# Single-hole bench punch, operated by hand

**Who and why**
- For stationers, gift shops and small archives that punch paper, card and tags at the counter all day.
- Pocket punches tire the hand. Office punches make two holes and look wrong on a shop counter.

**What it must do**
- Punch one round hole of ISO 838 size, 6 ± 0.5 mm, through 6 sheets of 80 g/m² paper, with at most 100 N by hand.
- Reach at least 25 mm in from the edge of the work.
- Leave at least 6 mm of free height for curled card and strung tags.
- Return by itself. It must not jump when the handle is let go.
- Stand free on a table, unclamped, without tipping when pressed.
- Survive 2 kN at the punch, for the day someone tries it on something too hard.

**Use and care**
- Dry indoor use, up to 200 holes a day.
- Keep a day's paper slugs inside, and empty without tools.
- Cutting edges come out for sharpening with a screwdriver and a hex key.

**Size and looks**
- Footprint at most 320 × 100 mm.
- At most 300 mm high in any position, to work under a shelf.
- It stays on show, so it should look like a lasting tool.
- It needs a visible place for the seller's name, and another for each punch's own number.

**Making and money**
- 1,000 a year.
- Works cost at most €80, for a shop price near €200.
- The maker is a small machine shop with a woodworking corner.
- Tooling budget is €10,000 in all.
- One person assembles at a bench with hand tools. There is no press.

The designer's answer:

## What the paper and the hand ask for

Six sheets are about 0.6 mm thick. I size for eight, 0.8 mm, so that a miscounted stack still cuts. With a 5.6 mm hole and a shear strength of 40 MPa, the force is π × 5.6 × 0.8 × 40 = 563 N. I take 600 N.

The return spring adds 122 N at the bottom. A hand limit of 100 N therefore needs a ratio above 722 / 100 = 7.2, before friction.

## Where the hand goes

| Layout | Result |
|---|---|
| Handle forward, over the work | The hand hides the hole. To stand unclamped, the board must also run out under the hand, 133 mm ahead of the punch, where the user brings in the work. |
| Rack and pinion | A pinion of 12 mm pitch radius and a 145 mm handle give the same ratio as a plain lever, but need cut teeth. |
| **Handle back over the board, pivot in front of the punch** | The hand presses between the feet, and the throat stays open. |

The third layout wins. The pivot is 12.5 mm ahead of the punch axis and the grip about 145 mm behind the pivot. The punch stands 227 mm from the board's free end, so the grip is 94 mm from that end when down and about 135 mm when up. The feet are at 12 and 268 mm.

## Stroke, crank and the shelf

The stroke adds up from three needs:
- 8 mm of free height over the die
- 0.75 mm to draw the punch up into the stripper
- 1.2 mm of entry into the die

That makes 9.95 mm. A pin on a 13 mm crank gives it in 45° of swing: 2 × 13 × sin 22.5°. The pin's arm at the bottom is 12 mm, so the ratio is 12:1 and the hand force 722 × 12 / 145 = 60 N. With friction I expect about 75 N.

A 10 mm crank would press more lightly, but needs 60° for this stroke, and the handle would reach about 304 mm. A 16 mm crank takes 76 N before friction. At 13 mm the raised handle reaches 271 mm.

The plunger runs straight while the pin moves on an arc, so the pin works in a cross slot. It wanders 0.5 mm either side of the axis, and the slot allows 0.7 mm.

## Keeping a 0.025 mm gap all round

The punch is 5.55 mm in a 5.60 mm die. Setting the die by eye at each assembly would cost labour and could slip. Instead, one 12 mm bore passes through both head and lower jaw, honed in line. The plunger's stem runs in its upper part and the die's shank sits in its lower part.

As the punch enters the die, 26 mm of stem is guided with 0.01 mm of play, and the tip is 23.2 mm below the guided length. The tip can stray 0.005 + 0.01 × 23.2 / 26 = 0.0139 mm. The two seats' screws push at right angles, 0.0025 mm each, which adds 0.0035 mm. That leaves just under 0.008 mm for run-out, so stem, socket and shank are ground to suit their mates.

## The frame under 2 kN

The load runs from die to pivot round a throat 31 mm deep. Behind the throat the frame is 50 mm deep. Counting only its 8 mm web, 2 kN at the pivot gives 2000 × 68.5 / 3333 + 5 = 46 MPa, against a strength of 250 MPa for the iron. By the curved-beam formula the throat's 7 mm corners raise it to 106 MPa. The rim and back flange reduce that.

Cost decides the process. Milling from solid would start with about 11.5 kg of iron for each frame, and a die-casting tool would exceed the budget. Sand patterns suit 1,000 a year.

## Return, stripping and stops

The spring sits round the plunger's stem, hidden in the head. It has 1.8 mm wire, a 17.5 mm outside diameter and 7 active coils, which gives 83 N up and 122 N down. Paper that clings to the punch rises to the stripper and is pushed off.

Two milled floors between the ears stop the lever. Its heel meets one at the top, which keeps the spring preloaded. Its belly meets the other at the bottom, once the whole cutting edge is in the die.

## Pieces and how they are made

| Piece | Material | Process and what it asks |
|---|---|---|
| Frame | Grey iron | Sand cast on its side; milled, honed, enamelled. Draft away from the centre plane |
| Lever | Ductile iron, to survive a fall | Sand cast on its side, milled, enamelled. Sections narrow away from the parting |
| Plunger | 16MnCr5 | Turned, milled, case hardened above the cross holes so the thread stays soft, ground |
| Punch | O1 tool steel | Drill rod, hollowed, hardened, ground to one diameter |
| Die table | O1 tool steel | Turned, hardened; hole and shank ground in one holding |
| Pivot pin | 42CrMo4 | Ground bar, faced and grooved |
| Return spring | Spring steel | Coiled |
| Stripper | S235 sheet | Laser cut and bent; holes then drilled in one jig |
| Name plate, number tag, warning plate, slug cover | Brass, 0.91 mm | Laser cut from one sheet stock, no press tools |
| Base | Cherry | Planed, routed, drilled, varnished |

Bought parts are the 6 × 26 mm lift dowel, slotted screws, set screws, a wave washer and four self-adhesive feet. A keyed padlock comes loose in the box; its 5 mm shackle must be at least 55 mm long and 14 mm wide inside.

## Assembly without a press

Every pin slides in by hand. A set screw in the hub holds the pivot pin, and the ears keep the lift pin in.

1. Fit the feet, slug cover, frame and plates to the base.
2. Seat and clamp the die, then screw on the stripper.
3. Put the spring in the head. Join punch, plunger, lever and lift pin on the bench, grease the plunger and lower the group in.
4. Press the hub down with about 110 N and push a 3 mm rod through the head's access hole into the plunger. It holds the spring.
5. Slide in the pivot pin, tighten its set screw, press the lever and pull the rod out.

With the lever up, the same access hole faces the punch's set screw.

## Check against the brief

| Target | Verdict |
|---|---|
| 6 sheets, 100 N | Met by calculation: 8 sheets at 60 N plus friction, about 75 N; to be tested |
| Hole 6 ± 0.5 mm | Tools are 5.55 and 5.60 mm, near the lower limit; hole in paper to be measured |
| Reach 25 mm | Met: 31 mm |
| Free height 6 mm | Met: 8 mm, with the raised punch clear |
| Returns by itself | To be tested, with the damper and stronger spring fitted |
| No jump | Not met: with a dry guide the punch hops an estimated 25 to 30 mm; needs the damper, then a test |
| Stands free | Met for a downward press, at both ends of travel |
| 2 kN | Met by calculation: frame 106 MPa at the throat's corners, punch 123 MPa at its groove, pivot pin 20 MPa and lift dowel 38 MPa in shear |
| 200 holes a day; slugs kept | About 300 full stacks, if loose slugs fill three tenths of the well; edge life to be tested |
| Emptying without tools | Met: the cover swings aside |
| Sharpening with simple tools | Met: slotted and hex screws |
| 320 × 100 × 300 mm | Met: 280 × 84 × 271 mm |
| Name and number | Met: two plates, not hidden by the lowered handle |
| €80; €10,000 tooling | Not costed. Sand patterns, laser-cut sheet and standard screws serve them; both sums must be worked out before release, damper and guard included |
| No press | Met |
| Dry indoor use | Met: iron is enamelled, wood varnished, and bare steel hardly rusts in dry air |
| Looks like a lasting tool | For buyers to judge; enamelled iron, brass and varnished cherry serve it |

I accept only the third of these weak spots. The first and second must change, and the fourth stays open, with only a padlock and a warning against it so far:
- **Stripping reserve is thin.** Less the moving weight, the spring has about 64 N at the top, against a guessed grip of 60 N. The lever can be pulled up by hand, because the pin drives both ways, but the brief wants it to return by itself. The grip must be measured and the spring strengthened to beat it clearly.
- **A dry guide lets the punch hop.** The spring gives the lever about (102 − 19) N × 10 mm = 0.8 J. I estimate a hop of 25 to 30 mm without grease, and under 1 mm with it. A sealed one-way damper must brake the lever's rise, so that a dry guide does no harm; its size has to be worked out and tested, and it adds to the works cost. Its drag could use up the 4 N of stripping reserve, so the spring must be stronger by as much; 12 N more there costs the hand only 1 N.
- **Sharpening is limited.** The top of the hollowed tip enters the die by only 0.56 mm, and grinding either edge uses that up.
- **The 8 mm opening** may admit a child's fingertip. Whenever the tool is left, staff must lock the lever down with the padlock, which a small child can't undo. One leg of its shackle passes through a 6 mm hole in the ears and hub, the other over the lever's neck. The 1 mm of play, 24 mm from the pivot, lets the punch rise 1 × 12 / 24 = 0.5 mm, so 0.7 mm of it stays in the die. While the tool is in use the opening is unguarded, and a brass plate beside the frame's foot tells staff to keep children's hands away. A guard would have to reach out further than a finger is long, and be clear so that the hole stays in sight. It has to be worked out and tried with cards and tags.

To the buyer: the model that follows doesn't have the damper, the stronger spring or the clear guard yet. They hold up release, so please don't put the punch on sale until they are fitted and tested.

design.py (build123d, millimetres) builds the pieces and their assembly, and ends with product, the parts list, where each made piece names the folder of its shop programs. Its other words: bodies: what moves as one, the first standing still; joins: how the copies of a body hold; joints: a tree, each at 0 in the pose drawn; holds_by: the pair that keeps a setting, or hand, or load; stops: copies that meet at the end of a range; loops: pins that close a linkage; springs: their two ends; order: each copy with the way it comes from, and how far; show: about six seconds of the product at work; along: threaded on before the wire is fixed; yearly: how many are made in a year; spec: the ratings, loads, sizes and flows of such a product.

FILE: design.py
"""Bench lever punch: a cast-iron C-frame on a hardwood base, drawn at the bottom of its stroke."""
from collections import namedtuple
from math import cos, hypot, radians, sin, sqrt, tan

from build123d import *


# Fits; stem, socket and die shank are ground to suit what they fit, and keep the punch within 0.017 of the die's axis
RUNNING_FIT, SHOULDER_FIT, GUIDE_FIT, SEAT_FIT, LEAD_IN = 0.03, 0.05, 0.01, 0.005, 0.5
UNDERCUT_R = 0.5  # grinding relief at a shoulder
GRUB_D, GRUB_PITCH = 4, 0.7  # ISO 4026 set screws
GROOVE_DEPTH, GROOVE_L, GROOVE_R = 0.5, 3, 1  # the groove that takes a set screw's point

# Base and plates; x runs from the base's free end to the throat
BASE_L, BASE_W, BASE_T, BASE_ROUND, BASE_CORNER = 280, 84, 20, 6, 3
PUNCH_X = 227
BUMPER_D, BUMPER_H, BUMPER_TAPER, BUMPER_INSET = 16, 5, 15, 12  # rubber feet
BUMPERS = [(x, side * (BASE_W / 2 - BUMPER_INSET)) for x in (BUMPER_INSET, BASE_L - BUMPER_INSET) for side in (-1, 1)]
BASE_TOP = BUMPER_H + BASE_T
PLATE_T, PLATE_HOLE = 0.91, 2.7  # 20 gauge
OVAL_X, OVAL_L, OVAL_W, OVAL_PITCH = 34, 56, 29, 48
OVAL_RIM, OVAL_FIELD = 1.5, 0.3  # a raised rim round a sunk field
TAG_X, TAG_L, TAG_W, TAG_CORNER, TAG_PITCH = 12.5, 41, 13, 5.5, 33
PLATE_SEATS = [(x, side * pitch / 2, z) for x, pitch, z in ((OVAL_X, OVAL_PITCH, PLATE_T - OVAL_FIELD), (TAG_X, TAG_PITCH, PLATE_T))
               for side in (-1, 1)]
WARNING_X, WARNING_Y, WARNING_L, WARNING_PITCH = 150, -27, 56, 48  # lengthwise beside the frame's foot, clear of the handle
PLATE_SEATS += [(WARNING_X + side * WARNING_PITCH / 2, WARNING_Y, PLATE_T) for side in (-1, 1)]
PLATE_HOLES = [(x, y) for x, y, _ in PLATE_SEATS]

# Slug well in the base; the cover under it is swung aside to empty it
SLUG_HOLE = 36
COVER_L, COVER_W, COVER_CORNER, COVER_ARM, COVER_HOLE = 62, 42, 20, 32, 3.2
COVER_X, COVER_MIDDLE = PUNCH_X - COVER_ARM, COVER_ARM + (COVER_W - COVER_L) / 2
WASHER_D, WASHER_BORE, WASHER_T = 7, 3.2, 0.5  # DIN 137 wave washer, pressed flat

# Frame casting; its origin is on the punch's axis, under the foot
DRAFT, BOSS_DRAFT, PANEL_DRAFT, FOOT_SLOPE = 2, 8, 25, 5
WEB_W, FLANGE_W, RIM_W, EARS_W, BOSSES_W = 8, 21, 24, 39, 44
EDGE_ROUND, THROAT_ROUND, BOSS_ROUND, PANEL_BLEND, HEAD_BLEND, FOOT_BLEND = 2.2, 1.8, 0.8, 7, 4, 6
FOOT_T, JAW_TOP, HEAD_Z, CHIN_Z, BACK_TOP = 10, 22.5, 51, 93, 104
THROAT, THROAT_R, RIM_T, JAW_FRONT = 31, 7, 5.5, 22
HEAD_D, BOSS_D, EAR_R = 32, 28, 17
PIVOT_X, PIVOT_Z = 12.5, 132
EAR_FRONT, EAR_TOP = PIVOT_X + EAR_R, PIVOT_Z + EAR_R
FLARE_FROM, FLARE_TO, FLARE_Z = -48, -26, 75
# Outlines, as corners with their radii: the upright and its sunk panel from the side, half the foot from above
UPRIGHT = [(-87.5, 2, 0), (20, 2, 0), (20, 30, 3), (0, 30, 0), (0, 90, 0), (14, 90, 0),
           (EAR_FRONT, 122, 30), (EAR_FRONT, EAR_TOP, EAR_R), (2, EAR_TOP, 20), (-20, 124, 40),
           (-27, BACK_TOP, 12), (-54, BACK_TOP, 3), (-54, 89.5, 6), (-78, 64, 80)]
PANEL = [(-83, -5, 0), (-37, -5, 0), (-37, 57, 13), (40, 57, 0), (40, CHIN_Z, 0), (-40, 96, 40), (-73, 62, 75)]
HALF_FOOT = [(-112, 12.5, 12), (-60, 13.5, 300), (-7, 21.5, 70), (30, 45, 10.5), (33, 0, 0)]
FOOT = HALF_FOOT + [(x, -y, r) for x, y, r in HALF_FOOT[-2::-1]]

# Frame, machined
TAIL_X, TAIL_T, LUG_X, LUG_Y, LUG_T, FOOT_HOLE = -101, 9.5, 19.5, 25.5, 7, 5
FOOT_SEATS = [(TAIL_X, 0, TAIL_T), (LUG_X, -LUG_Y, LUG_T), (LUG_X, LUG_Y, LUG_T)]
FRAME_HOLES = [(PUNCH_X + x, y) for x, y, _ in FOOT_SEATS]
SEAT_W, RUN_OUT = 9.5, 7.94  # flats under the screw heads, which end in the cutter's radius
ACCESS_D, ACCESS_Z = 9.5, 74.5
SHOULDER_D, STEM_D, SPRING_FLOOR = 18, 12, 81  # stepped guide bore
LOWER_STOP, UPPER_STOP, GUIDE_REAR, GUIDE_CORNER = 103, 115, -12, 8.5  # the floors between the ears
DIE_SEAT, DIE_SEAT_REAR, DIE_BORE_END, SLUG_BORE = 22, -10, 10, 13

# Lever; its origin is the pivot
HUB_W, HUB_PLAY = 27, 0.4
PIVOT_BORE, PIVOT_D, PIVOT_L = 8, 7.938, 45  # 5/16 in ground bar; it slides in by hand and turns in the ears
PIVOT_GRUB_L, PIVOT_GRUB_LEAN = 12, 30  # a set screw locks it in the hub
LIFT_D, LIFT_L = 6, 26  # ISO 8734 m6 dowel, a slip fit; the ears keep it in
PIN_LEAD, PIN_LEAD_ANGLE = 0.2, 15  # in diameters and degrees
PADLOCK_D, PADLOCK_X, PADLOCK_Z = 6, -23, -8  # a hole through ears and hub, in line when the lever is down
CRANK, SWING = 13, 45  # the lift pin swings evenly about the pivot's level
LIFT_X, LIFT_Z = -CRANK * cos(radians(SWING / 2)), -CRANK * sin(radians(SWING / 2))
STROKE = -2 * LIFT_Z
BELLY_Z, HEEL_X = LOWER_STOP - PIVOT_Z, (PIVOT_Z - UPPER_STOP) / sin(radians(SWING))  # stop faces
NOTCH_X, NOTCH_Z = 7, -8  # a notch behind the heel keeps it from wedging under the pivot
HUB_UNDER, RELIEF_REAR, RELIEF_CORNER = 14, -29, 3  # room for the frame's guide
POCKET_W, POCKET_REAR, POCKET_FRONT, POCKET_ROOF = 9, -22, 10, 3.5  # room for the plunger's tongue
# Sections of neck and hub: x, underside, top, width, fullness
NECK = [(-140, -9, -5, 6, 2), (-124, -14.5, -6, 9, 2.5), (-106, -20, -7, 12, 3), (-86, -25, -7.5, 14, 3),
        (-66, -28.5, -6.5, 16.5, 3), (-52, -30.5, -5, 19, 3), (-41, -30.5, -3, 21.5, 3), (-32, -26, -0.5, 24, 3),
        (-24, -17.5, 5.5, 26, 2.7), (-17, -14.5, 14.5, 29, 2.5), (-8, -15.5, 21, 31, 2.5), (2, -16, 20, 31, 2.7),
        (9, -15, 16, 30, 2.7), (14.5, -12.5, 10.5, 26, 2.5),
        (17.3, -10.5, 5.5, 22, 2.5), (19, -7, 0.5, 14, 2.2), (20, -4, -2, 3, 2)]
# Sections of the spoon: x and z of its rim, slope, width, height above and below the rim
SPOON = [(-186.5, -30, 48, 4, 1, 1), (-185.5, -29, 47, 11, 2, 1.5), (-181.5, -25, 43, 18, 3, 2),
         (-171, -18, 32, 25, 5, 3), (-156, -11.5, 19, 28, 6.5, 3), (-138, -8.5, 5, 28, 7.5, 3),
         (-121, -8.5, -3, 24, 7, 3), (-108, -9, -6, 17, 5, 3), (-101, -9.5, -8, 9, 3, 2), (-99, -10, -8, 3, 1, 1)]

# Plunger and return spring; damping grease (20 Pa s) in the close guide slows a lever that is let go
PLUNGER_Z, PLUNGER_L, STEM_L, SHOULDER_L = 53, 81, 49, 4.5
TONGUE_D, TONGUE_T, TONGUE_ROUND, TONGUE_ROOT, SLOT_L, SLOT_W = 14, 8, 6.5, 0.76, 7.6, 6.2
SLOT_Z = PIVOT_Z + LIFT_Z + (SLOT_W - LIFT_D) / 2 - PLUNGER_Z  # the lift pin lies on the slot's lower flank
SOCKET_L, SOCKET_RELIEF, SOCKET_RELIEF_L = 18, 6, 1.5
GRUB_L, GRUB_Z = 3, ACCESS_Z - round(STROKE) - PLUNGER_Z  # it faces the access hole when the lever is up
LOCK_D, LOCK_Z = 3.3, ACCESS_Z - PLUNGER_Z  # a rod through the access hole holds the spring down while the pivot is fitted
SPRING_D, SPRING_WIRE, SPRING_COILS, SPRING_FREE = 17.5, 1.8, 7, 52  # 83 N with the lever up, 122 N down
SPRING_L = PLUNGER_Z + STEM_L - SPRING_FLOOR

# Die table and punch
HOLE_D, DIE_CLEARANCE = 5.6, 0.05  # ISO 838 filing hole, 6 +-0.5
TABLE_D, TABLE_T, TABLE_TOP = 43, 3, 31.5
DIE_H = TABLE_TOP - DIE_SEAT
DIE_HUB_D, DIE_HUB_ROOT, DIE_SHANK_L = 19, 1, 7.5  # the die lifts out under the stripper and the raised punch
DIE_LAND, DIE_RELIEF, ENTRY = 2, 6.6, 1.2  # at the stop the punch's whole edge is in the die
PUNCH_D, PUNCH_L = HOLE_D - DIE_CLEARANCE, PLUNGER_Z + SOCKET_L - TABLE_TOP + ENTRY
SOCKET_D, GROOVE_Z = PUNCH_D + SEAT_FIT, PUNCH_L - SOCKET_L + GRUB_Z
HOLLOW_R = 6.35  # the tip is hollowed to two sharp horns
HOLLOW_Z = -sqrt(HOLLOW_R**2 - (PUNCH_D / 2) ** 2)

# Stripper, and its pad on the frame
STRIP_T, STRIP_W, STRIP_BEND, STRIP_CORNER, STRIP_TOP, CLIP_W, CLIP_H = 2.66, 17, 10, 7, 70.5, 5.5, 3.5  # 12 gauge
STRIP_GAP = 8
STRIP_NOSE, STRIP_HOLE, STRIP_SCREW_HOLE = 8, 6.8, 5.2
STRIP_Z = TABLE_TOP + STRIP_GAP
PAD_Y, PAD_W, PAD_LOW, PAD_TOP = 17, 21.5, 52.5, 67
PAD_LIP, PAD_PLAY = 1.2, 0.2  # two lips keep the stripper square

# Slotted screws
Screw = namedtuple("Screw", "name d pitch length head_d head_h")
FRAME_SCREW = Screw("round head wood screw ASME B18.6.1 No. 9 x 7/8", 4.5, 1.8, 22.2, 8.5, 3.2)
PLATE_SCREW = Screw("round head wood screw ASME B18.6.1 No. 2 x 3/8", 2.2, 1, 9.5, 4.1, 1.7)
COVER_SCREW = Screw("round head wood screw ASME B18.6.1 No. 4 x 3/4", 2.85, 1.15, 19, 5.4, 2.2)
STRIP_SCREW = Screw("round head screw JIS B 1101 M5x12", 5, 0.8, 12, 9, 3.4)
DIE_SCREW = Screw("cheese head screw ISO 1207 M6x35", 6, 1, 35, 10, 3.9)
STRIP_SCREW_Z, DIE_SCREW_Z = 61.5, 16.5
FRAME_PILOT, PLATE_PILOT, COVER_PILOT = (3.2, 16), (1.5, 11), (2.1, BASE_T)  # diameter and depth

UP = (Align.CENTER, Align.CENTER, Align.MIN)
DOWN = (Align.CENTER, Align.CENTER, Align.MAX)
FAR = 120  # a cut that runs out of the piece


def outline(corners):
    """A face from corners (x, y, radius)."""
    with BuildSketch() as face:
        with BuildLine():
            FilletPolyline([c[:2] for c in corners], radius=[c[2] for c in corners], close=True)
        make_face()
    return face.sketch


def drafted(corners, start, end, angle=DRAFT, neutral=0):
    """A side outline drawn out from the parting plane, with draft."""
    with BuildPart() as prism:
        with BuildSketch(Plane.XZ.offset(start)):
            add(outline(corners))
        extrude(amount=end - start)
        draft(prism.faces().filter_by(Plane.XZ, reverse=True), Plane.XZ.offset(neutral), angle)
    return prism.part


def border(faces):
    """The edges round a patch of faces, less those in the parting plane."""
    edges = [e for f in faces for e in f.edges()]
    return [e for e in edges if edges.count(e) == 1 and e.center().Y < -0.01]


def oval(width, above, below, fullness=2):
    """A rounded section; a fullness of 2 is an ellipse, more is squarer."""
    ways = [(cos(radians(a)), sin(radians(a))) for a in range(-90, 270, 15)]
    unit = [Vector(x, y) / (abs(x) ** fullness + abs(y) ** fullness) ** (1 / fullness) for x, y in ways]
    with BuildSketch() as face:
        with BuildLine():
            Spline([(p.X * width / 2, p.Y * (above if p.Y > 0 else below)) for p in unit], periodic=True)
        make_face()
    return face.sketch


def groove(d):
    """The ring that is turned out of a rod of diameter d for a set screw."""
    with BuildPart() as ring:
        with BuildSketch(Plane.XZ), Locations((d / 2 - GROOVE_DEPTH + GROOVE_R, 0)):
            SlotCenterToCenter(GROOVE_L, 2 * GROOVE_R, rotation=90)
        revolve()
    return ring.part


def frame_casting():
    """The frame before machining: its near half, mirrored about the parting plane."""
    with BuildPart() as panel:
        add(drafted(PANEL, WEB_W / 2, BOSSES_W / 2, -PANEL_DRAFT, FLANGE_W / 2))
        fillet(panel.edges().group_by(Axis.Y)[-1], PANEL_BLEND)
    with BuildPart() as rim:
        rear, low, high, r = -THROAT - RIM_T, JAW_TOP - RIM_T, HEAD_Z + RIM_T, THROAT_R + RIM_T
        corners = [(rear, low, r), (JAW_FRONT, low, 3), (JAW_FRONT, TABLE_TOP, 3), (0, high, 3), (rear, high, r)]
        add(drafted(corners, 0, RIM_W / 2))
        fillet(rim.edges().group_by(Axis.Y)[0], EDGE_ROUND)
    with BuildPart() as frame:
        # Upright: as wide as its back flange, flaring out to the ears, with a sunk panel
        add(drafted(UPRIGHT, 0, BOSSES_W / 2))
        with BuildSketch(Plane.XY.offset(FLARE_Z)):
            add(outline([(-FAR, -FLANGE_W / 2, 0), (FLARE_FROM, -FLANGE_W / 2, 15), (FLARE_TO, -EARS_W / 2, 30),
                         (FAR, -EARS_W / 2, 0), (FAR, -FAR, 0), (-FAR, -FAR, 0)]))
        extrude(amount=FAR, mode=Mode.SUBTRACT)
        with Locations((0, -FLANGE_W / 2, 0)):
            Box(2 * FAR, FAR, FLARE_Z, align=(Align.CENTER, Align.MAX, Align.MIN), mode=Mode.SUBTRACT)
        add(panel.part, mode=Mode.SUBTRACT)
        fillet(frame.edges().sort_by_distance((HEAD_D / 2, -FLANGE_W / 2, CHIN_Z))[0], PANEL_BLEND)
        cheeks = [f for f in frame.faces() if f.normal_at().Y < -0.8 and f.center().Y < -WEB_W]
        fillet([e for e in border(cheeks) if e.center().Z > FOOT_T], EDGE_ROUND)
        # Round head
        with Locations((0, 0, BACK_TOP)):
            Cylinder(HEAD_D / 2, BACK_TOP - (JAW_TOP + HEAD_Z) / 2, align=DOWN)
        split(bisect_by=Plane.XZ)
        roots = [e for e in frame.edges() if abs(hypot(e.center().X, e.center().Y) - HEAD_D / 2) < 0.001]
        fillet([e for e in roots if e.center().Y < -0.01 and e.center().Z > HEAD_Z], HEAD_BLEND)
        # Foot
        with BuildSketch(Plane.YZ):
            Polygon((0, 0), (0, FOOT_T), (-FOOT_T / tan(radians(FOOT_SLOPE)), 0), align=None)
        extrude(amount=FAR, both=True)
        deck = frame.faces().filter_by(lambda f: f.normal_at().Z > 0.99).sort_by(SortBy.AREA)[-1]
        fillet([e for e in border([deck]) if e.center().Y > -RIM_W / 2], FOOT_BLEND)
        with BuildSketch():
            Rectangle(3 * FAR, 3 * FAR)
            add(outline(FOOT), mode=Mode.SUBTRACT)
        extrude(amount=JAW_TOP, mode=Mode.SUBTRACT)
        sole = [f for f in frame.faces() if f.bounding_box().min.Z < 0.01 and f.center().Y < -0.01]
        fillet(border(sole), EDGE_ROUND)
        # Throat, with its rim
        add(rim.part)
        corners = [(FAR, JAW_TOP, 0), (FAR, HEAD_Z, 0), (-THROAT, HEAD_Z, THROAT_R), (-THROAT, JAW_TOP, THROAT_R)]
        add(drafted(corners, -1, EARS_W / 2, -DRAFT), mode=Mode.SUBTRACT)
        inside = frame.faces().filter_by_position(Axis.Z, JAW_TOP - 1, HEAD_Z + 1).filter_by_position(Axis.X, -THROAT - 1, FAR)
        fillet(border(f for f in inside if abs(f.normal_at().Y + sin(radians(DRAFT))) < 0.001), THROAT_ROUND)
        # Pivot boss
        with BuildSketch(Plane.XZ.offset(EARS_W / 2 - 1)), Locations((PIVOT_X, PIVOT_Z)):
            Circle(BOSS_D / 2)
        extrude(amount=(BOSSES_W - EARS_W) / 2 + 1, taper=BOSS_DRAFT)
        fillet(frame.edges().sort_by(Axis.Y)[0], BOSS_ROUND)
        mirror(about=Plane.XZ)
    return frame.part


def stripper_pad():
    x = PAD_W / 2
    return drafted([(-x, PAD_LOW, 2), (x, PAD_LOW, 2), (x, PAD_TOP, 2), (-x, PAD_TOP, 2)], WEB_W, PAD_Y + PAD_LIP, neutral=PAD_Y)


def make_frame():
    with BuildPart() as frame:
        add([frame_casting(), stripper_pad()])
        # Flats for the die table and the three frame screws
        with BuildSketch(Plane.XZ):
            with Locations((DIE_SEAT_REAR + FAR / 2, DIE_SEAT + RUN_OUT), (TAIL_X + (SEAT_W - FAR) / 2, TAIL_T + RUN_OUT)):
                SlotCenterToCenter(FAR, 2 * RUN_OUT)
        extrude(amount=RIM_W, both=True, mode=Mode.SUBTRACT)
        with BuildSketch(Plane.YZ.offset(LUG_X - SEAT_W / 2)), Locations((-LUG_Y, LUG_T + RUN_OUT), (LUG_Y, LUG_T + RUN_OUT)):
            SlotCenterToCenter(SEAT_W, 2 * RUN_OUT)
        extrude(amount=FAR, mode=Mode.SUBTRACT)
        # Seat for the stripper
        with Locations(Plane.XZ.offset(PAD_Y) * Pos(0, STRIP_SCREW_Z)):
            Box(STRIP_W + PAD_PLAY, PAD_W, FAR, align=UP, mode=Mode.SUBTRACT)
        # Slot between the ears: its two floors stop the lever
        with Locations((0, 0, UPPER_STOP)):
            Box(FAR, HUB_W + HUB_PLAY, FAR, align=UP, mode=Mode.SUBTRACT)
        with BuildSketch(Plane.XY.offset(LOWER_STOP)), Locations((GUIDE_REAR - FAR / 2, 0)):
            RectangleRounded(FAR, HUB_W + HUB_PLAY, GUIDE_CORNER)
        extrude(amount=FAR, mode=Mode.SUBTRACT)
        # Slug passage, die bore and plunger guides, in line
        Cylinder(SLUG_BORE / 2, DIE_BORE_END, align=UP, mode=Mode.SUBTRACT)
        for d, top, end in (SHOULDER_D, UPPER_STOP, SPRING_FLOOR), (STEM_D, SPRING_FLOOR, 0):
            with Locations((0, 0, top)):
                CounterSinkHole(d / 2, d / 2 + LEAD_IN, top - end, 90)
        # Padlock, pivot, access and screw holes
        with Locations(Plane.XZ * Pos(PIVOT_X + PADLOCK_X, PIVOT_Z + PADLOCK_Z)):
            Hole(PADLOCK_D / 2)
        with Locations(Plane.XZ.offset(BOSSES_W / 2) * Pos(PIVOT_X, PIVOT_Z)):
            CounterSinkHole(PIVOT_BORE / 2, PIVOT_BORE / 2 + LEAD_IN, FAR, 90)
        for plane, z, d in ((Plane.XZ, ACCESS_Z, ACCESS_D), (Plane.XZ, STRIP_SCREW_Z, STRIP_SCREW.d),
                            (Plane.YZ, DIE_SCREW_Z, DIE_SCREW.d)):
            with Locations(plane * Pos(0, z)):
                Cylinder(d / 2, FAR, align=UP, mode=Mode.SUBTRACT)
        with Locations(FOOT_SEATS):
            Cylinder(FOOT_HOLE / 2, FOOT_T, align=DOWN, mode=Mode.SUBTRACT)
    return frame.part


def lever_casting():
    """The lever before machining: the neck runs out as a rib under the spoon."""
    with BuildPart() as lever:
        for x, low, top, width, fullness in NECK:
            with BuildSketch(Plane.YZ.offset(x)), Locations((0, (low + top) / 2)):
                add(oval(width, (top - low) / 2, (top - low) / 2, fullness))
        loft()
        for x, z, slope, width, above, below in SPOON:
            with BuildSketch(Plane((x, 0, z), (0, 1, 0), (cos(radians(slope)), 0, sin(radians(slope))))):
                add(oval(width, above, below))
        loft()
    return lever.part

def make_lever():
    with BuildPart() as pocket:
        with BuildSketch(Plane.XY.offset(POCKET_ROOF)), Locations(((POCKET_FRONT + POCKET_REAR) / 2, 0)):
            SlotOverall(POCKET_FRONT - POCKET_REAR, POCKET_W)
        extrude(amount=-FAR)
        fillet(pocket.edges().group_by(Axis.Z)[-1], RELIEF_CORNER)
    with BuildPart() as lever:
        add(lever_casting())
        # Cheeks
        with GridLocations(0, HUB_W + FAR, 1, 2):
            Box(FAR, FAR, FAR, mode=Mode.SUBTRACT)
        # Heel stop and its notch, underside of the hub and belly stop
        with BuildSketch(Plane.XZ):
            add(outline([(HEEL_X, -FAR, 0), (HEEL_X, 0, 0), (HEEL_X + NOTCH_Z / tan(radians(SWING)), NOTCH_Z, 0),
                         (NOTCH_X, NOTCH_Z, RELIEF_CORNER), (NOTCH_X, -HUB_UNDER, 0),
                         (RELIEF_REAR, -HUB_UNDER, RELIEF_CORNER), (RELIEF_REAR, BELLY_Z, 0), (-FAR, BELLY_Z, 0)]))
        extrude(amount=HUB_W, both=True, mode=Mode.SUBTRACT)
        add(pocket.part, mode=Mode.SUBTRACT)
        # Holes for the padlock, both pins and the pivot's set screw
        with Locations(Plane.XZ * Pos(PADLOCK_X, PADLOCK_Z)):
            Hole(PADLOCK_D / 2)
        for d, x, z in (PIVOT_BORE, 0, 0), (LIFT_D + RUNNING_FIT, LIFT_X, LIFT_Z):
            with Locations(Plane.XZ.offset(HUB_W / 2) * Pos(x, z)):
                CounterSinkHole(d / 2, d / 2 + LEAD_IN, FAR, 90)
        Cylinder(GRUB_D / 2, FAR, rotation=(0, PIVOT_GRUB_LEAN, 0), align=UP, mode=Mode.SUBTRACT)
    return lever.part


def make_base():
    with BuildPart() as base:
        Box(BASE_L, BASE_W, BASE_T, align=(Align.MIN, Align.CENTER, Align.MIN))
        fillet(base.edges().group_by(Axis.Z)[-1], BASE_ROUND)
        with BuildSketch():
            RectangleRounded(BASE_L, BASE_W, BASE_CORNER, align=(Align.MIN, Align.CENTER))
        extrude(amount=BASE_T, mode=Mode.INTERSECT)
        with Locations((0, 0, BASE_T)):
            with Locations((PUNCH_X, 0)):
                Hole(SLUG_HOLE / 2)
            for holes, (d, depth) in (FRAME_HOLES, FRAME_PILOT), (PLATE_HOLES, PLATE_PILOT), ([(COVER_X, 0)], COVER_PILOT):
                with Locations(holes):
                    Hole(d / 2, depth)
    return base.part


def make_slug_cover():
    with BuildPart() as cover:
        with BuildSketch(), Locations((COVER_MIDDLE, 0)):
            RectangleRounded(COVER_L, COVER_W, COVER_CORNER)
        extrude(amount=PLATE_T)
        Hole(COVER_HOLE / 2)
    return cover.part

def make_plunger():
    stem, shoulder = (STEM_D - GUIDE_FIT) / 2, (SHOULDER_D - SHOULDER_FIT) / 2
    with BuildPart() as plunger:
        Cylinder(stem, STEM_L, align=UP)
        with Locations((0, 0, STEM_L)):
            Cylinder(shoulder, SHOULDER_L, align=UP)
            Cylinder(TONGUE_D / 2, PLUNGER_L - STEM_L, align=UP)
        rims = plunger.edges().filter_by(GeomType.CIRCLE)
        chamfer([rims.sort_by(Axis.Z)[0], rims.group_by(SortBy.RADIUS)[-1].sort_by(Axis.Z)[0]], LEAD_IN)
        fillet(plunger.edges().sort_by(Axis.Z)[-1], TONGUE_ROUND)
        fillet(plunger.edges().sort_by_distance((0, TONGUE_D / 2, STEM_L + SHOULDER_L))[0], UNDERCUT_R)
        with Locations((0, 0, STEM_L - UNDERCUT_R)):
            Torus(stem, UNDERCUT_R, mode=Mode.SUBTRACT)
        # Tongue, with the slot for the lift pin
        with BuildSketch(Plane.YZ), Locations((0, STEM_L + SHOULDER_L + FAR / 2)), GridLocations(TONGUE_T + FAR, 0, 2, 1):
            RectangleRounded(FAR, FAR, TONGUE_ROOT)
        extrude(amount=SHOULDER_D, both=True, mode=Mode.SUBTRACT)
        with BuildSketch(Plane.XZ), Locations((0, SLOT_Z)):
            SlotOverall(SLOT_L, SLOT_W)
        extrude(amount=TONGUE_T, both=True, mode=Mode.SUBTRACT)
        # Socket for the punch, with its grinding relief
        with Locations(Rot(180, 0, 0)):
            CounterSinkHole(SOCKET_D / 2, SOCKET_D / 2 + LEAD_IN, SOCKET_L, 90)
        with Locations((0, 0, SOCKET_L)):
            Cylinder(SOCKET_RELIEF / 2, SOCKET_RELIEF_L, align=DOWN, mode=Mode.SUBTRACT)
        # Holes for the set screw and the locking rod
        with Locations(Plane.XZ * Pos(0, GRUB_Z)):
            Cylinder(GRUB_D / 2, STEM_D, align=UP, mode=Mode.SUBTRACT)
        with Locations(Plane.XZ * Pos(0, LOCK_Z)):
            Hole(LOCK_D / 2)
    return plunger.part


def make_punch():
    with BuildPart() as punch:
        Cylinder(PUNCH_D / 2, PUNCH_L, align=UP)
        chamfer(punch.edges().sort_by(Axis.Z)[-1], LEAD_IN)
        with Locations((0, 0, GROOVE_Z)):
            add(groove(PUNCH_D), mode=Mode.SUBTRACT)
        with BuildSketch(Plane.YZ), Locations((0, HOLLOW_Z)):
            Circle(HOLLOW_R)
        extrude(amount=PUNCH_D, both=True, mode=Mode.SUBTRACT)
    return punch.part


def make_die_table():
    shank = (STEM_D - SEAT_FIT) / 2
    with BuildPart() as die:
        Cylinder(shank, DIE_SHANK_L, align=DOWN)
        Cylinder(DIE_HUB_D / 2, DIE_H, align=UP)
        with Locations((0, 0, DIE_H)):
            Cylinder(TABLE_D / 2, TABLE_T, align=DOWN)
        rims = die.edges().filter_by(GeomType.CIRCLE)
        chamfer(rims.group_by(SortBy.RADIUS)[-1] + rims.group_by(Axis.Z)[0], LEAD_IN)
        fillet(die.edges().sort_by_distance((0, DIE_HUB_D / 2, DIE_H - TABLE_T))[0], DIE_HUB_ROOT)
        with Locations((0, 0, -UNDERCUT_R)):
            Torus(shank, UNDERCUT_R, mode=Mode.SUBTRACT)
        Hole(HOLE_D / 2)
        with Locations((0, 0, DIE_H - DIE_LAND)):
            Cylinder(DIE_RELIEF / 2, FAR, align=DOWN, mode=Mode.SUBTRACT)
    return die.part


def make_return_spring():
    with BuildPart() as spring:
        Cylinder(SPRING_D / 2, SPRING_L, align=UP)
        Hole(SPRING_D / 2 - SPRING_WIRE)
    return spring.part


def make_stripper():
    top, back = STRIP_TOP - STRIP_Z, -PAD_Y - STRIP_T
    with BuildPart() as stripper:
        with BuildSketch(Plane.YZ):
            add(outline([(back, 0, STRIP_BEND + STRIP_T), (STRIP_NOSE, 0, 0), (STRIP_NOSE, STRIP_T, 0),
                         (-PAD_Y, STRIP_T, STRIP_BEND), (-PAD_Y, top, 0), (back, top, 0)]))
        extrude(amount=STRIP_W / 2, both=True)
        fillet(stripper.edges().group_by(Axis.Y)[-1].filter_by(Axis.Z), STRIP_CORNER)
        end = stripper.faces().sort_by(Axis.Z)[-1]
        chamfer(end.edges().filter_by(Axis.Y), CLIP_W, CLIP_H, reference=end)
        Hole(STRIP_HOLE / 2)
        with Locations(Plane.XZ * Pos(0, STRIP_SCREW_Z - STRIP_Z)):
            Hole(STRIP_SCREW_HOLE / 2)
    return stripper.part


def make_oval_plate():
    with BuildPart() as plate:
        with BuildSketch():
            Ellipse(OVAL_W / 2, OVAL_L / 2)
        extrude(amount=PLATE_T)
        with BuildSketch(Plane.XY.offset(PLATE_T)):
            Ellipse(OVAL_W / 2 - OVAL_RIM, OVAL_L / 2 - OVAL_RIM)
        extrude(amount=-OVAL_FIELD, mode=Mode.SUBTRACT)
        with GridLocations(0, OVAL_PITCH, 1, 2):
            Hole(PLATE_HOLE / 2)
    return plate.part


def make_number_tag():
    with BuildPart() as tag:
        with BuildSketch():
            RectangleRounded(TAG_W, TAG_L, TAG_CORNER)
        extrude(amount=PLATE_T)
        with GridLocations(0, TAG_PITCH, 1, 2):
            Hole(PLATE_HOLE / 2)
    return tag.part


def make_warning_plate():
    """Engraved: keep children's hands away."""
    with BuildPart() as plate:
        with BuildSketch():
            RectangleRounded(WARNING_L, TAG_W, TAG_CORNER)
        extrude(amount=PLATE_T)
        with GridLocations(WARNING_PITCH, 0, 2, 1):
            Hole(PLATE_HOLE / 2)
    return plate.part


def make_screw(size):
    """A bought slotted screw, with a cheese or a round head."""
    with BuildPart() as screw:
        if size.name.startswith("cheese"):
            Cylinder(size.head_d / 2, size.head_h, align=UP)
            fillet(screw.edges().sort_by(Axis.Z)[-1], size.d / 8)
        else:
            r = (size.head_d**2 / 4 + size.head_h**2) / (2 * size.head_h)
            with Locations((0, 0, size.head_h - r)):
                Sphere(r)
            split(bisect_by=Plane.XY)
        Cylinder(size.d / 2, size.length, align=DOWN)
        chamfer(screw.edges().sort_by(Axis.Z)[0], size.d / 6)
        with Locations((0, 0, size.head_h / 2)):
            Box(size.head_d, size.d / 4, size.head_h, align=UP, mode=Mode.SUBTRACT)
    return screw.part


def make_pin(d, length):
    """A pin with a lead at each end."""
    with BuildPart() as pin:
        Cylinder(d / 2, length - 2 * PIN_LEAD * d)
        extrude(pin.faces().filter_by(Plane.XY), amount=PIN_LEAD * d, taper=PIN_LEAD_ANGLE)
    return pin.part


def make_pivot_pin():
    with BuildPart() as pin:
        add(make_pin(PIVOT_D, PIVOT_L))
        add(groove(PIVOT_D), mode=Mode.SUBTRACT)
    return pin.part


def make_set_screw(length):
    with BuildPart() as screw:
        Cylinder(GRUB_D / 2, length, align=DOWN)
        chamfer(screw.edges().sort_by(Axis.Z)[0], LEAD_IN)
        with BuildSketch():
            RegularPolygon(GRUB_D / 4, 6, major_radius=False)
        extrude(amount=-min(length, GRUB_D) / 2, mode=Mode.SUBTRACT)
    return screw.part


def make_cover_washer():
    with BuildPart() as washer:
        Cylinder(WASHER_D / 2, WASHER_T, align=UP)
        Hole(WASHER_BORE / 2)
    return washer.part


def make_rubber_foot():
    with BuildPart() as bumper:
        with BuildSketch():
            Circle(BUMPER_D / 2)
        extrude(amount=-BUMPER_H, taper=BUMPER_TAPER)
    return bumper.part


def place(x, z):
    """A point of the frame's centre plane, in the product."""
    return [PUNCH_X + x, 0, BASE_TOP + z]


def bought_screw(size):
    pitch = -size.pitch if "wood" in size.name else size.pitch
    thread = {"male": True, "d": size.d, "pitch": pitch, "from": [0, 0, 0], "to": [0, 0, -size.length]}
    return {"bought": f"slotted {size.name}", "material": "steel", "finish": "blackened steel", "threads": [thread]}


if __name__ == "__main__":
    foot = Pos(PUNCH_X, 0, BASE_TOP)
    pivot = foot * Pos(PIVOT_X, 0, PIVOT_Z)
    cover = Pos(COVER_X, 0, BUMPER_H - PLATE_T)
    across, forward, over, lean = Rot(90, 0, 0), Rot(0, 90, 0), Rot(180, 0, 0), Rot(0, PIVOT_GRUB_LEAN, 0)
    frame_screw, plate_screw, die_screw = make_screw(FRAME_SCREW), make_screw(PLATE_SCREW), make_screw(DIE_SCREW)
    assembly = Compound(children=[
        Pos(0, 0, BUMPER_H) * make_base(),  # Base-1
        foot * make_frame(),  # Frame-1
        pivot * make_lever(),  # Lever-1
        pivot * across * make_pivot_pin(),  # Pivot pin-1
        pivot * lean * Pos(0, 0, PIVOT_D / 2 - GROOVE_DEPTH + PIVOT_GRUB_L) * make_set_screw(PIVOT_GRUB_L),  # Pivot set screw-1
        pivot * Pos(LIFT_X, 0, LIFT_Z) * across * make_pin(LIFT_D, LIFT_L),  # Lift pin-1
        foot * Pos(0, 0, PLUNGER_Z) * make_plunger(),  # Plunger-1
        foot * Pos(0, 0, SPRING_FLOOR) * make_return_spring(),  # Return spring-1
        foot * Pos(0, 0, TABLE_TOP - ENTRY) * make_punch(),  # Punch-1
        foot * Pos(0, GROOVE_DEPTH - PUNCH_D / 2 - GRUB_L, PLUNGER_Z + GRUB_Z) * across * make_set_screw(GRUB_L),  # Punch set screw-1
        foot * Pos(0, 0, DIE_SEAT) * make_die_table(),  # Die table-1
        foot * Pos((STEM_D - SEAT_FIT) / 2 + DIE_SCREW.length, 0, DIE_SCREW_Z) * forward * die_screw,  # Die screw-1
        foot * Pos(0, 0, STRIP_Z) * make_stripper(),  # Stripper-1
        foot * Pos(0, -PAD_Y - STRIP_T, STRIP_SCREW_Z) * across * make_screw(STRIP_SCREW),  # Stripper screw-1
        Pos(OVAL_X, 0, BASE_TOP) * make_oval_plate(),  # Oval plate-1
        Pos(TAG_X, 0, BASE_TOP) * make_number_tag(),  # Number tag-1
        Pos(WARNING_X, WARNING_Y, BASE_TOP) * make_warning_plate(),  # Warning plate-1
        cover * make_slug_cover(),  # Slug cover-1
        cover * over * make_cover_washer(),  # Cover washer-1
        cover * over * Pos(0, 0, WASHER_T) * make_screw(COVER_SCREW),  # Cover screw-1
        *[Pos(x, y, BUMPER_H) * make_rubber_foot() for x, y in BUMPERS],  # Rubber foot
        *[foot * Pos(seat) * frame_screw for seat in FOOT_SEATS],  # Frame screw
        *[Pos(x, y, BASE_TOP + z) * plate_screw for x, y, z in PLATE_SEATS],  # Plate screw
    ])

product = {
    "name": "Bench lever punch",
    "yearly": 1000,
    "pieces": {
        "Base": {"folder": "base", "material": "cherry", "finish": "mahogany"},  # cherry under red-brown varnish
        "Frame": {"folder": "frame", "material": "cast iron", "finish": "#1c1e24 paint"},  # grey iron GJL-250
        "Lever": {"folder": "lever", "material": "ductile iron", "finish": "#1c1e24 paint"},
        "Plunger": {"folder": "plunger", "material": "case-hardening steel 16MnCr5", "finish": "steel"},
        "Return spring": {"folder": "spring", "material": "spring steel", "finish": "steel"},
        "Punch": {"folder": "punch", "material": "tool steel O1", "finish": "blackened steel"},
        "Die table": {"folder": "die_table", "material": "tool steel O1", "finish": "polished steel"},  # its top is ground bright
        "Stripper": {"folder": "stripper", "material": "mild steel S235", "finish": "blackened steel"},
        "Oval plate": {"folder": "oval_plate", "material": "brass C260", "finish": "brass"},
        "Number tag": {"folder": "number_tag", "material": "brass C260", "finish": "brass"},
        "Warning plate": {"folder": "warning_plate", "material": "brass C260", "finish": "brass"},
        "Slug cover": {"folder": "slug_cover", "material": "brass C260", "finish": "brass"},
        "Pivot pin": {"folder": "pivot_pin", "material": "alloy steel 42CrMo4", "finish": "blackened steel"},
        "Lift pin": {"bought": f"hardened dowel pin ISO 8734 {LIFT_D}x{LIFT_L}", "material": "hardened steel", "finish": "steel"},
        "Rubber foot": {"bought": f"FOOT {BUMPER_D}x{BUMPER_H}"},
        "Cover washer": {"bought": "DIN137 M3"},
        "Cover screw": bought_screw(COVER_SCREW),
        "Punch set screw": {"bought": f"ISO4026 M{GRUB_D}x{GRUB_L}"},
        "Pivot set screw": {"bought": f"ISO4026 M{GRUB_D}x{PIVOT_GRUB_L}"},
        "Die screw": bought_screw(DIE_SCREW),
        "Stripper screw": bought_screw(STRIP_SCREW),
        "Frame screw": bought_screw(FRAME_SCREW),
        "Plate screw": bought_screw(PLATE_SCREW),
    },
    "bodies": {
        "frame": ["Base-1", "Frame-1"],
        "lever": ["Lever-1", "Pivot pin-1", "Pivot set screw-1", "Lift pin-1"],
        "plunger": ["Plunger-1", "Punch-1", "Punch set screw-1"],
        "cover": ["Slug cover-1"],
    },
    "joins": [[f"Rubber foot-{n}", "Base-1", "glue"] for n in (1, 2, 3, 4)],  # the feet are self-adhesive
    "joints": [
        {"name": "lever", "type": "hinge", "on": "frame", "moves": "lever", "at": place(PIVOT_X, PIVOT_Z), "axis": [0, 1, 0],
         "range": [0, SWING], "holds_by": "hand"},
        {"name": "stroke", "type": "slide", "on": "frame", "moves": "plunger", "at": place(0, SPRING_FLOOR), "axis": [0, 0, 1],
         "range": [0, STROKE]},
        {"name": "cover", "type": "hinge", "on": "frame", "moves": "cover", "at": [COVER_X, 0, BUMPER_H], "axis": [0, 0, 1],
         "holds_by": ["Cover washer-1", "Slug cover-1"]},
    ],
    "loops": [{"type": "slot", "between": ["plunger", "lever"], "at": place(PIVOT_X + LIFT_X, PIVOT_Z + LIFT_Z),
               "axis": [0, 1, 0], "along": [1, 0, 0]}],
    "stops": [{"joint": "lever", "at": end, "between": ["Lever-1", "Frame-1"]} for end in (0, SWING)],
    "springs": [{"copy": "Return spring-1", "from": ["frame", place(0, SPRING_FLOOR)],
                 "to": ["plunger", place(0, SPRING_FLOOR + SPRING_L)]}],
    "order": [
        {"put": ["Base-1"]},
        {"put": ["Slug cover-1", *(f"Rubber foot-{n}" for n in (1, 2, 3, 4))], "from": [0, 0, -1], "travel": 20},
        {"put": ["Cover washer-1"], "from": [0, 0, -1], "travel": 20},
        {"put": ["Cover screw-1"], "from": [0, 0, -1], "travel": 30},
        {"put": ["Frame-1", "Oval plate-1"], "from": [0, 0, 1], "travel": 30},
        {"put": ["Number tag-1", "Warning plate-1"], "from": [0, 0, 1], "travel": 30},
        {"put": [f"Frame screw-{n}" for n in (1, 2, 3)], "from": [0, 0, 1], "travel": 30},
        {"put": [f"Plate screw-{n}" for n in (1, 2, 3, 4, 5, 6)], "from": [0, 0, 1], "travel": 20},
        {"put": ["Die table-1"], "path": [[0, 0, STRIP_GAP], [60, 0, 0]]},
        {"put": ["Die screw-1"], "from": [1, 0, 0], "travel": 40},
        {"put": ["Stripper-1"], "from": [0, -1, 0], "travel": 40},
        {"put": ["Stripper screw-1"], "from": [0, -1, 0], "travel": 20},
        {"put": ["Return spring-1"], "from": [0, 0, 1], "travel": 80},
        {"group": "action", "steps": [
            {"put": ["Plunger-1"]},
            {"put": ["Punch-1"], "from": [0, 0, -1], "travel": 25},
            {"put": ["Punch set screw-1"], "from": [0, -1, 0], "travel": 10},
            {"put": ["Lever-1"], "from": [0, 0, 1], "travel": 40},
            {"put": ["Lift pin-1"], "from": [0, -1, 0], "travel": 35},
        ]},
        {"put": ["@action"], "from": [0, 0, 1], "travel": 125},
        {"put": ["Pivot pin-1"], "from": [0, -1, 0], "travel": 50},  # by hand, while the locking rod holds the plunger down
        {"put": ["Pivot set screw-1"], "from": [tan(radians(PIVOT_GRUB_LEAN)), 0, 1], "travel": 25},
    ],
    "show": [{"move": {"lever": end}, "seconds": 1.5} for end in (SWING, 0, SWING, 0)],
    "spec": {
        "size": [BASE_L, BASE_W, 178],
        "work": [{"drive": "lever", "by": "hand", "out": "stroke", "travel": STROKE, "newtons": 600}],  # eight sheets
        "loads": [{"joint": "lever", "newtons": 300},  # a hand's full force
                  {"on": "Die table-1", "newtons": 2000, "way": [0, 0, -1], "at": place(0, TABLE_TOP)}],  # proof load
    },
}
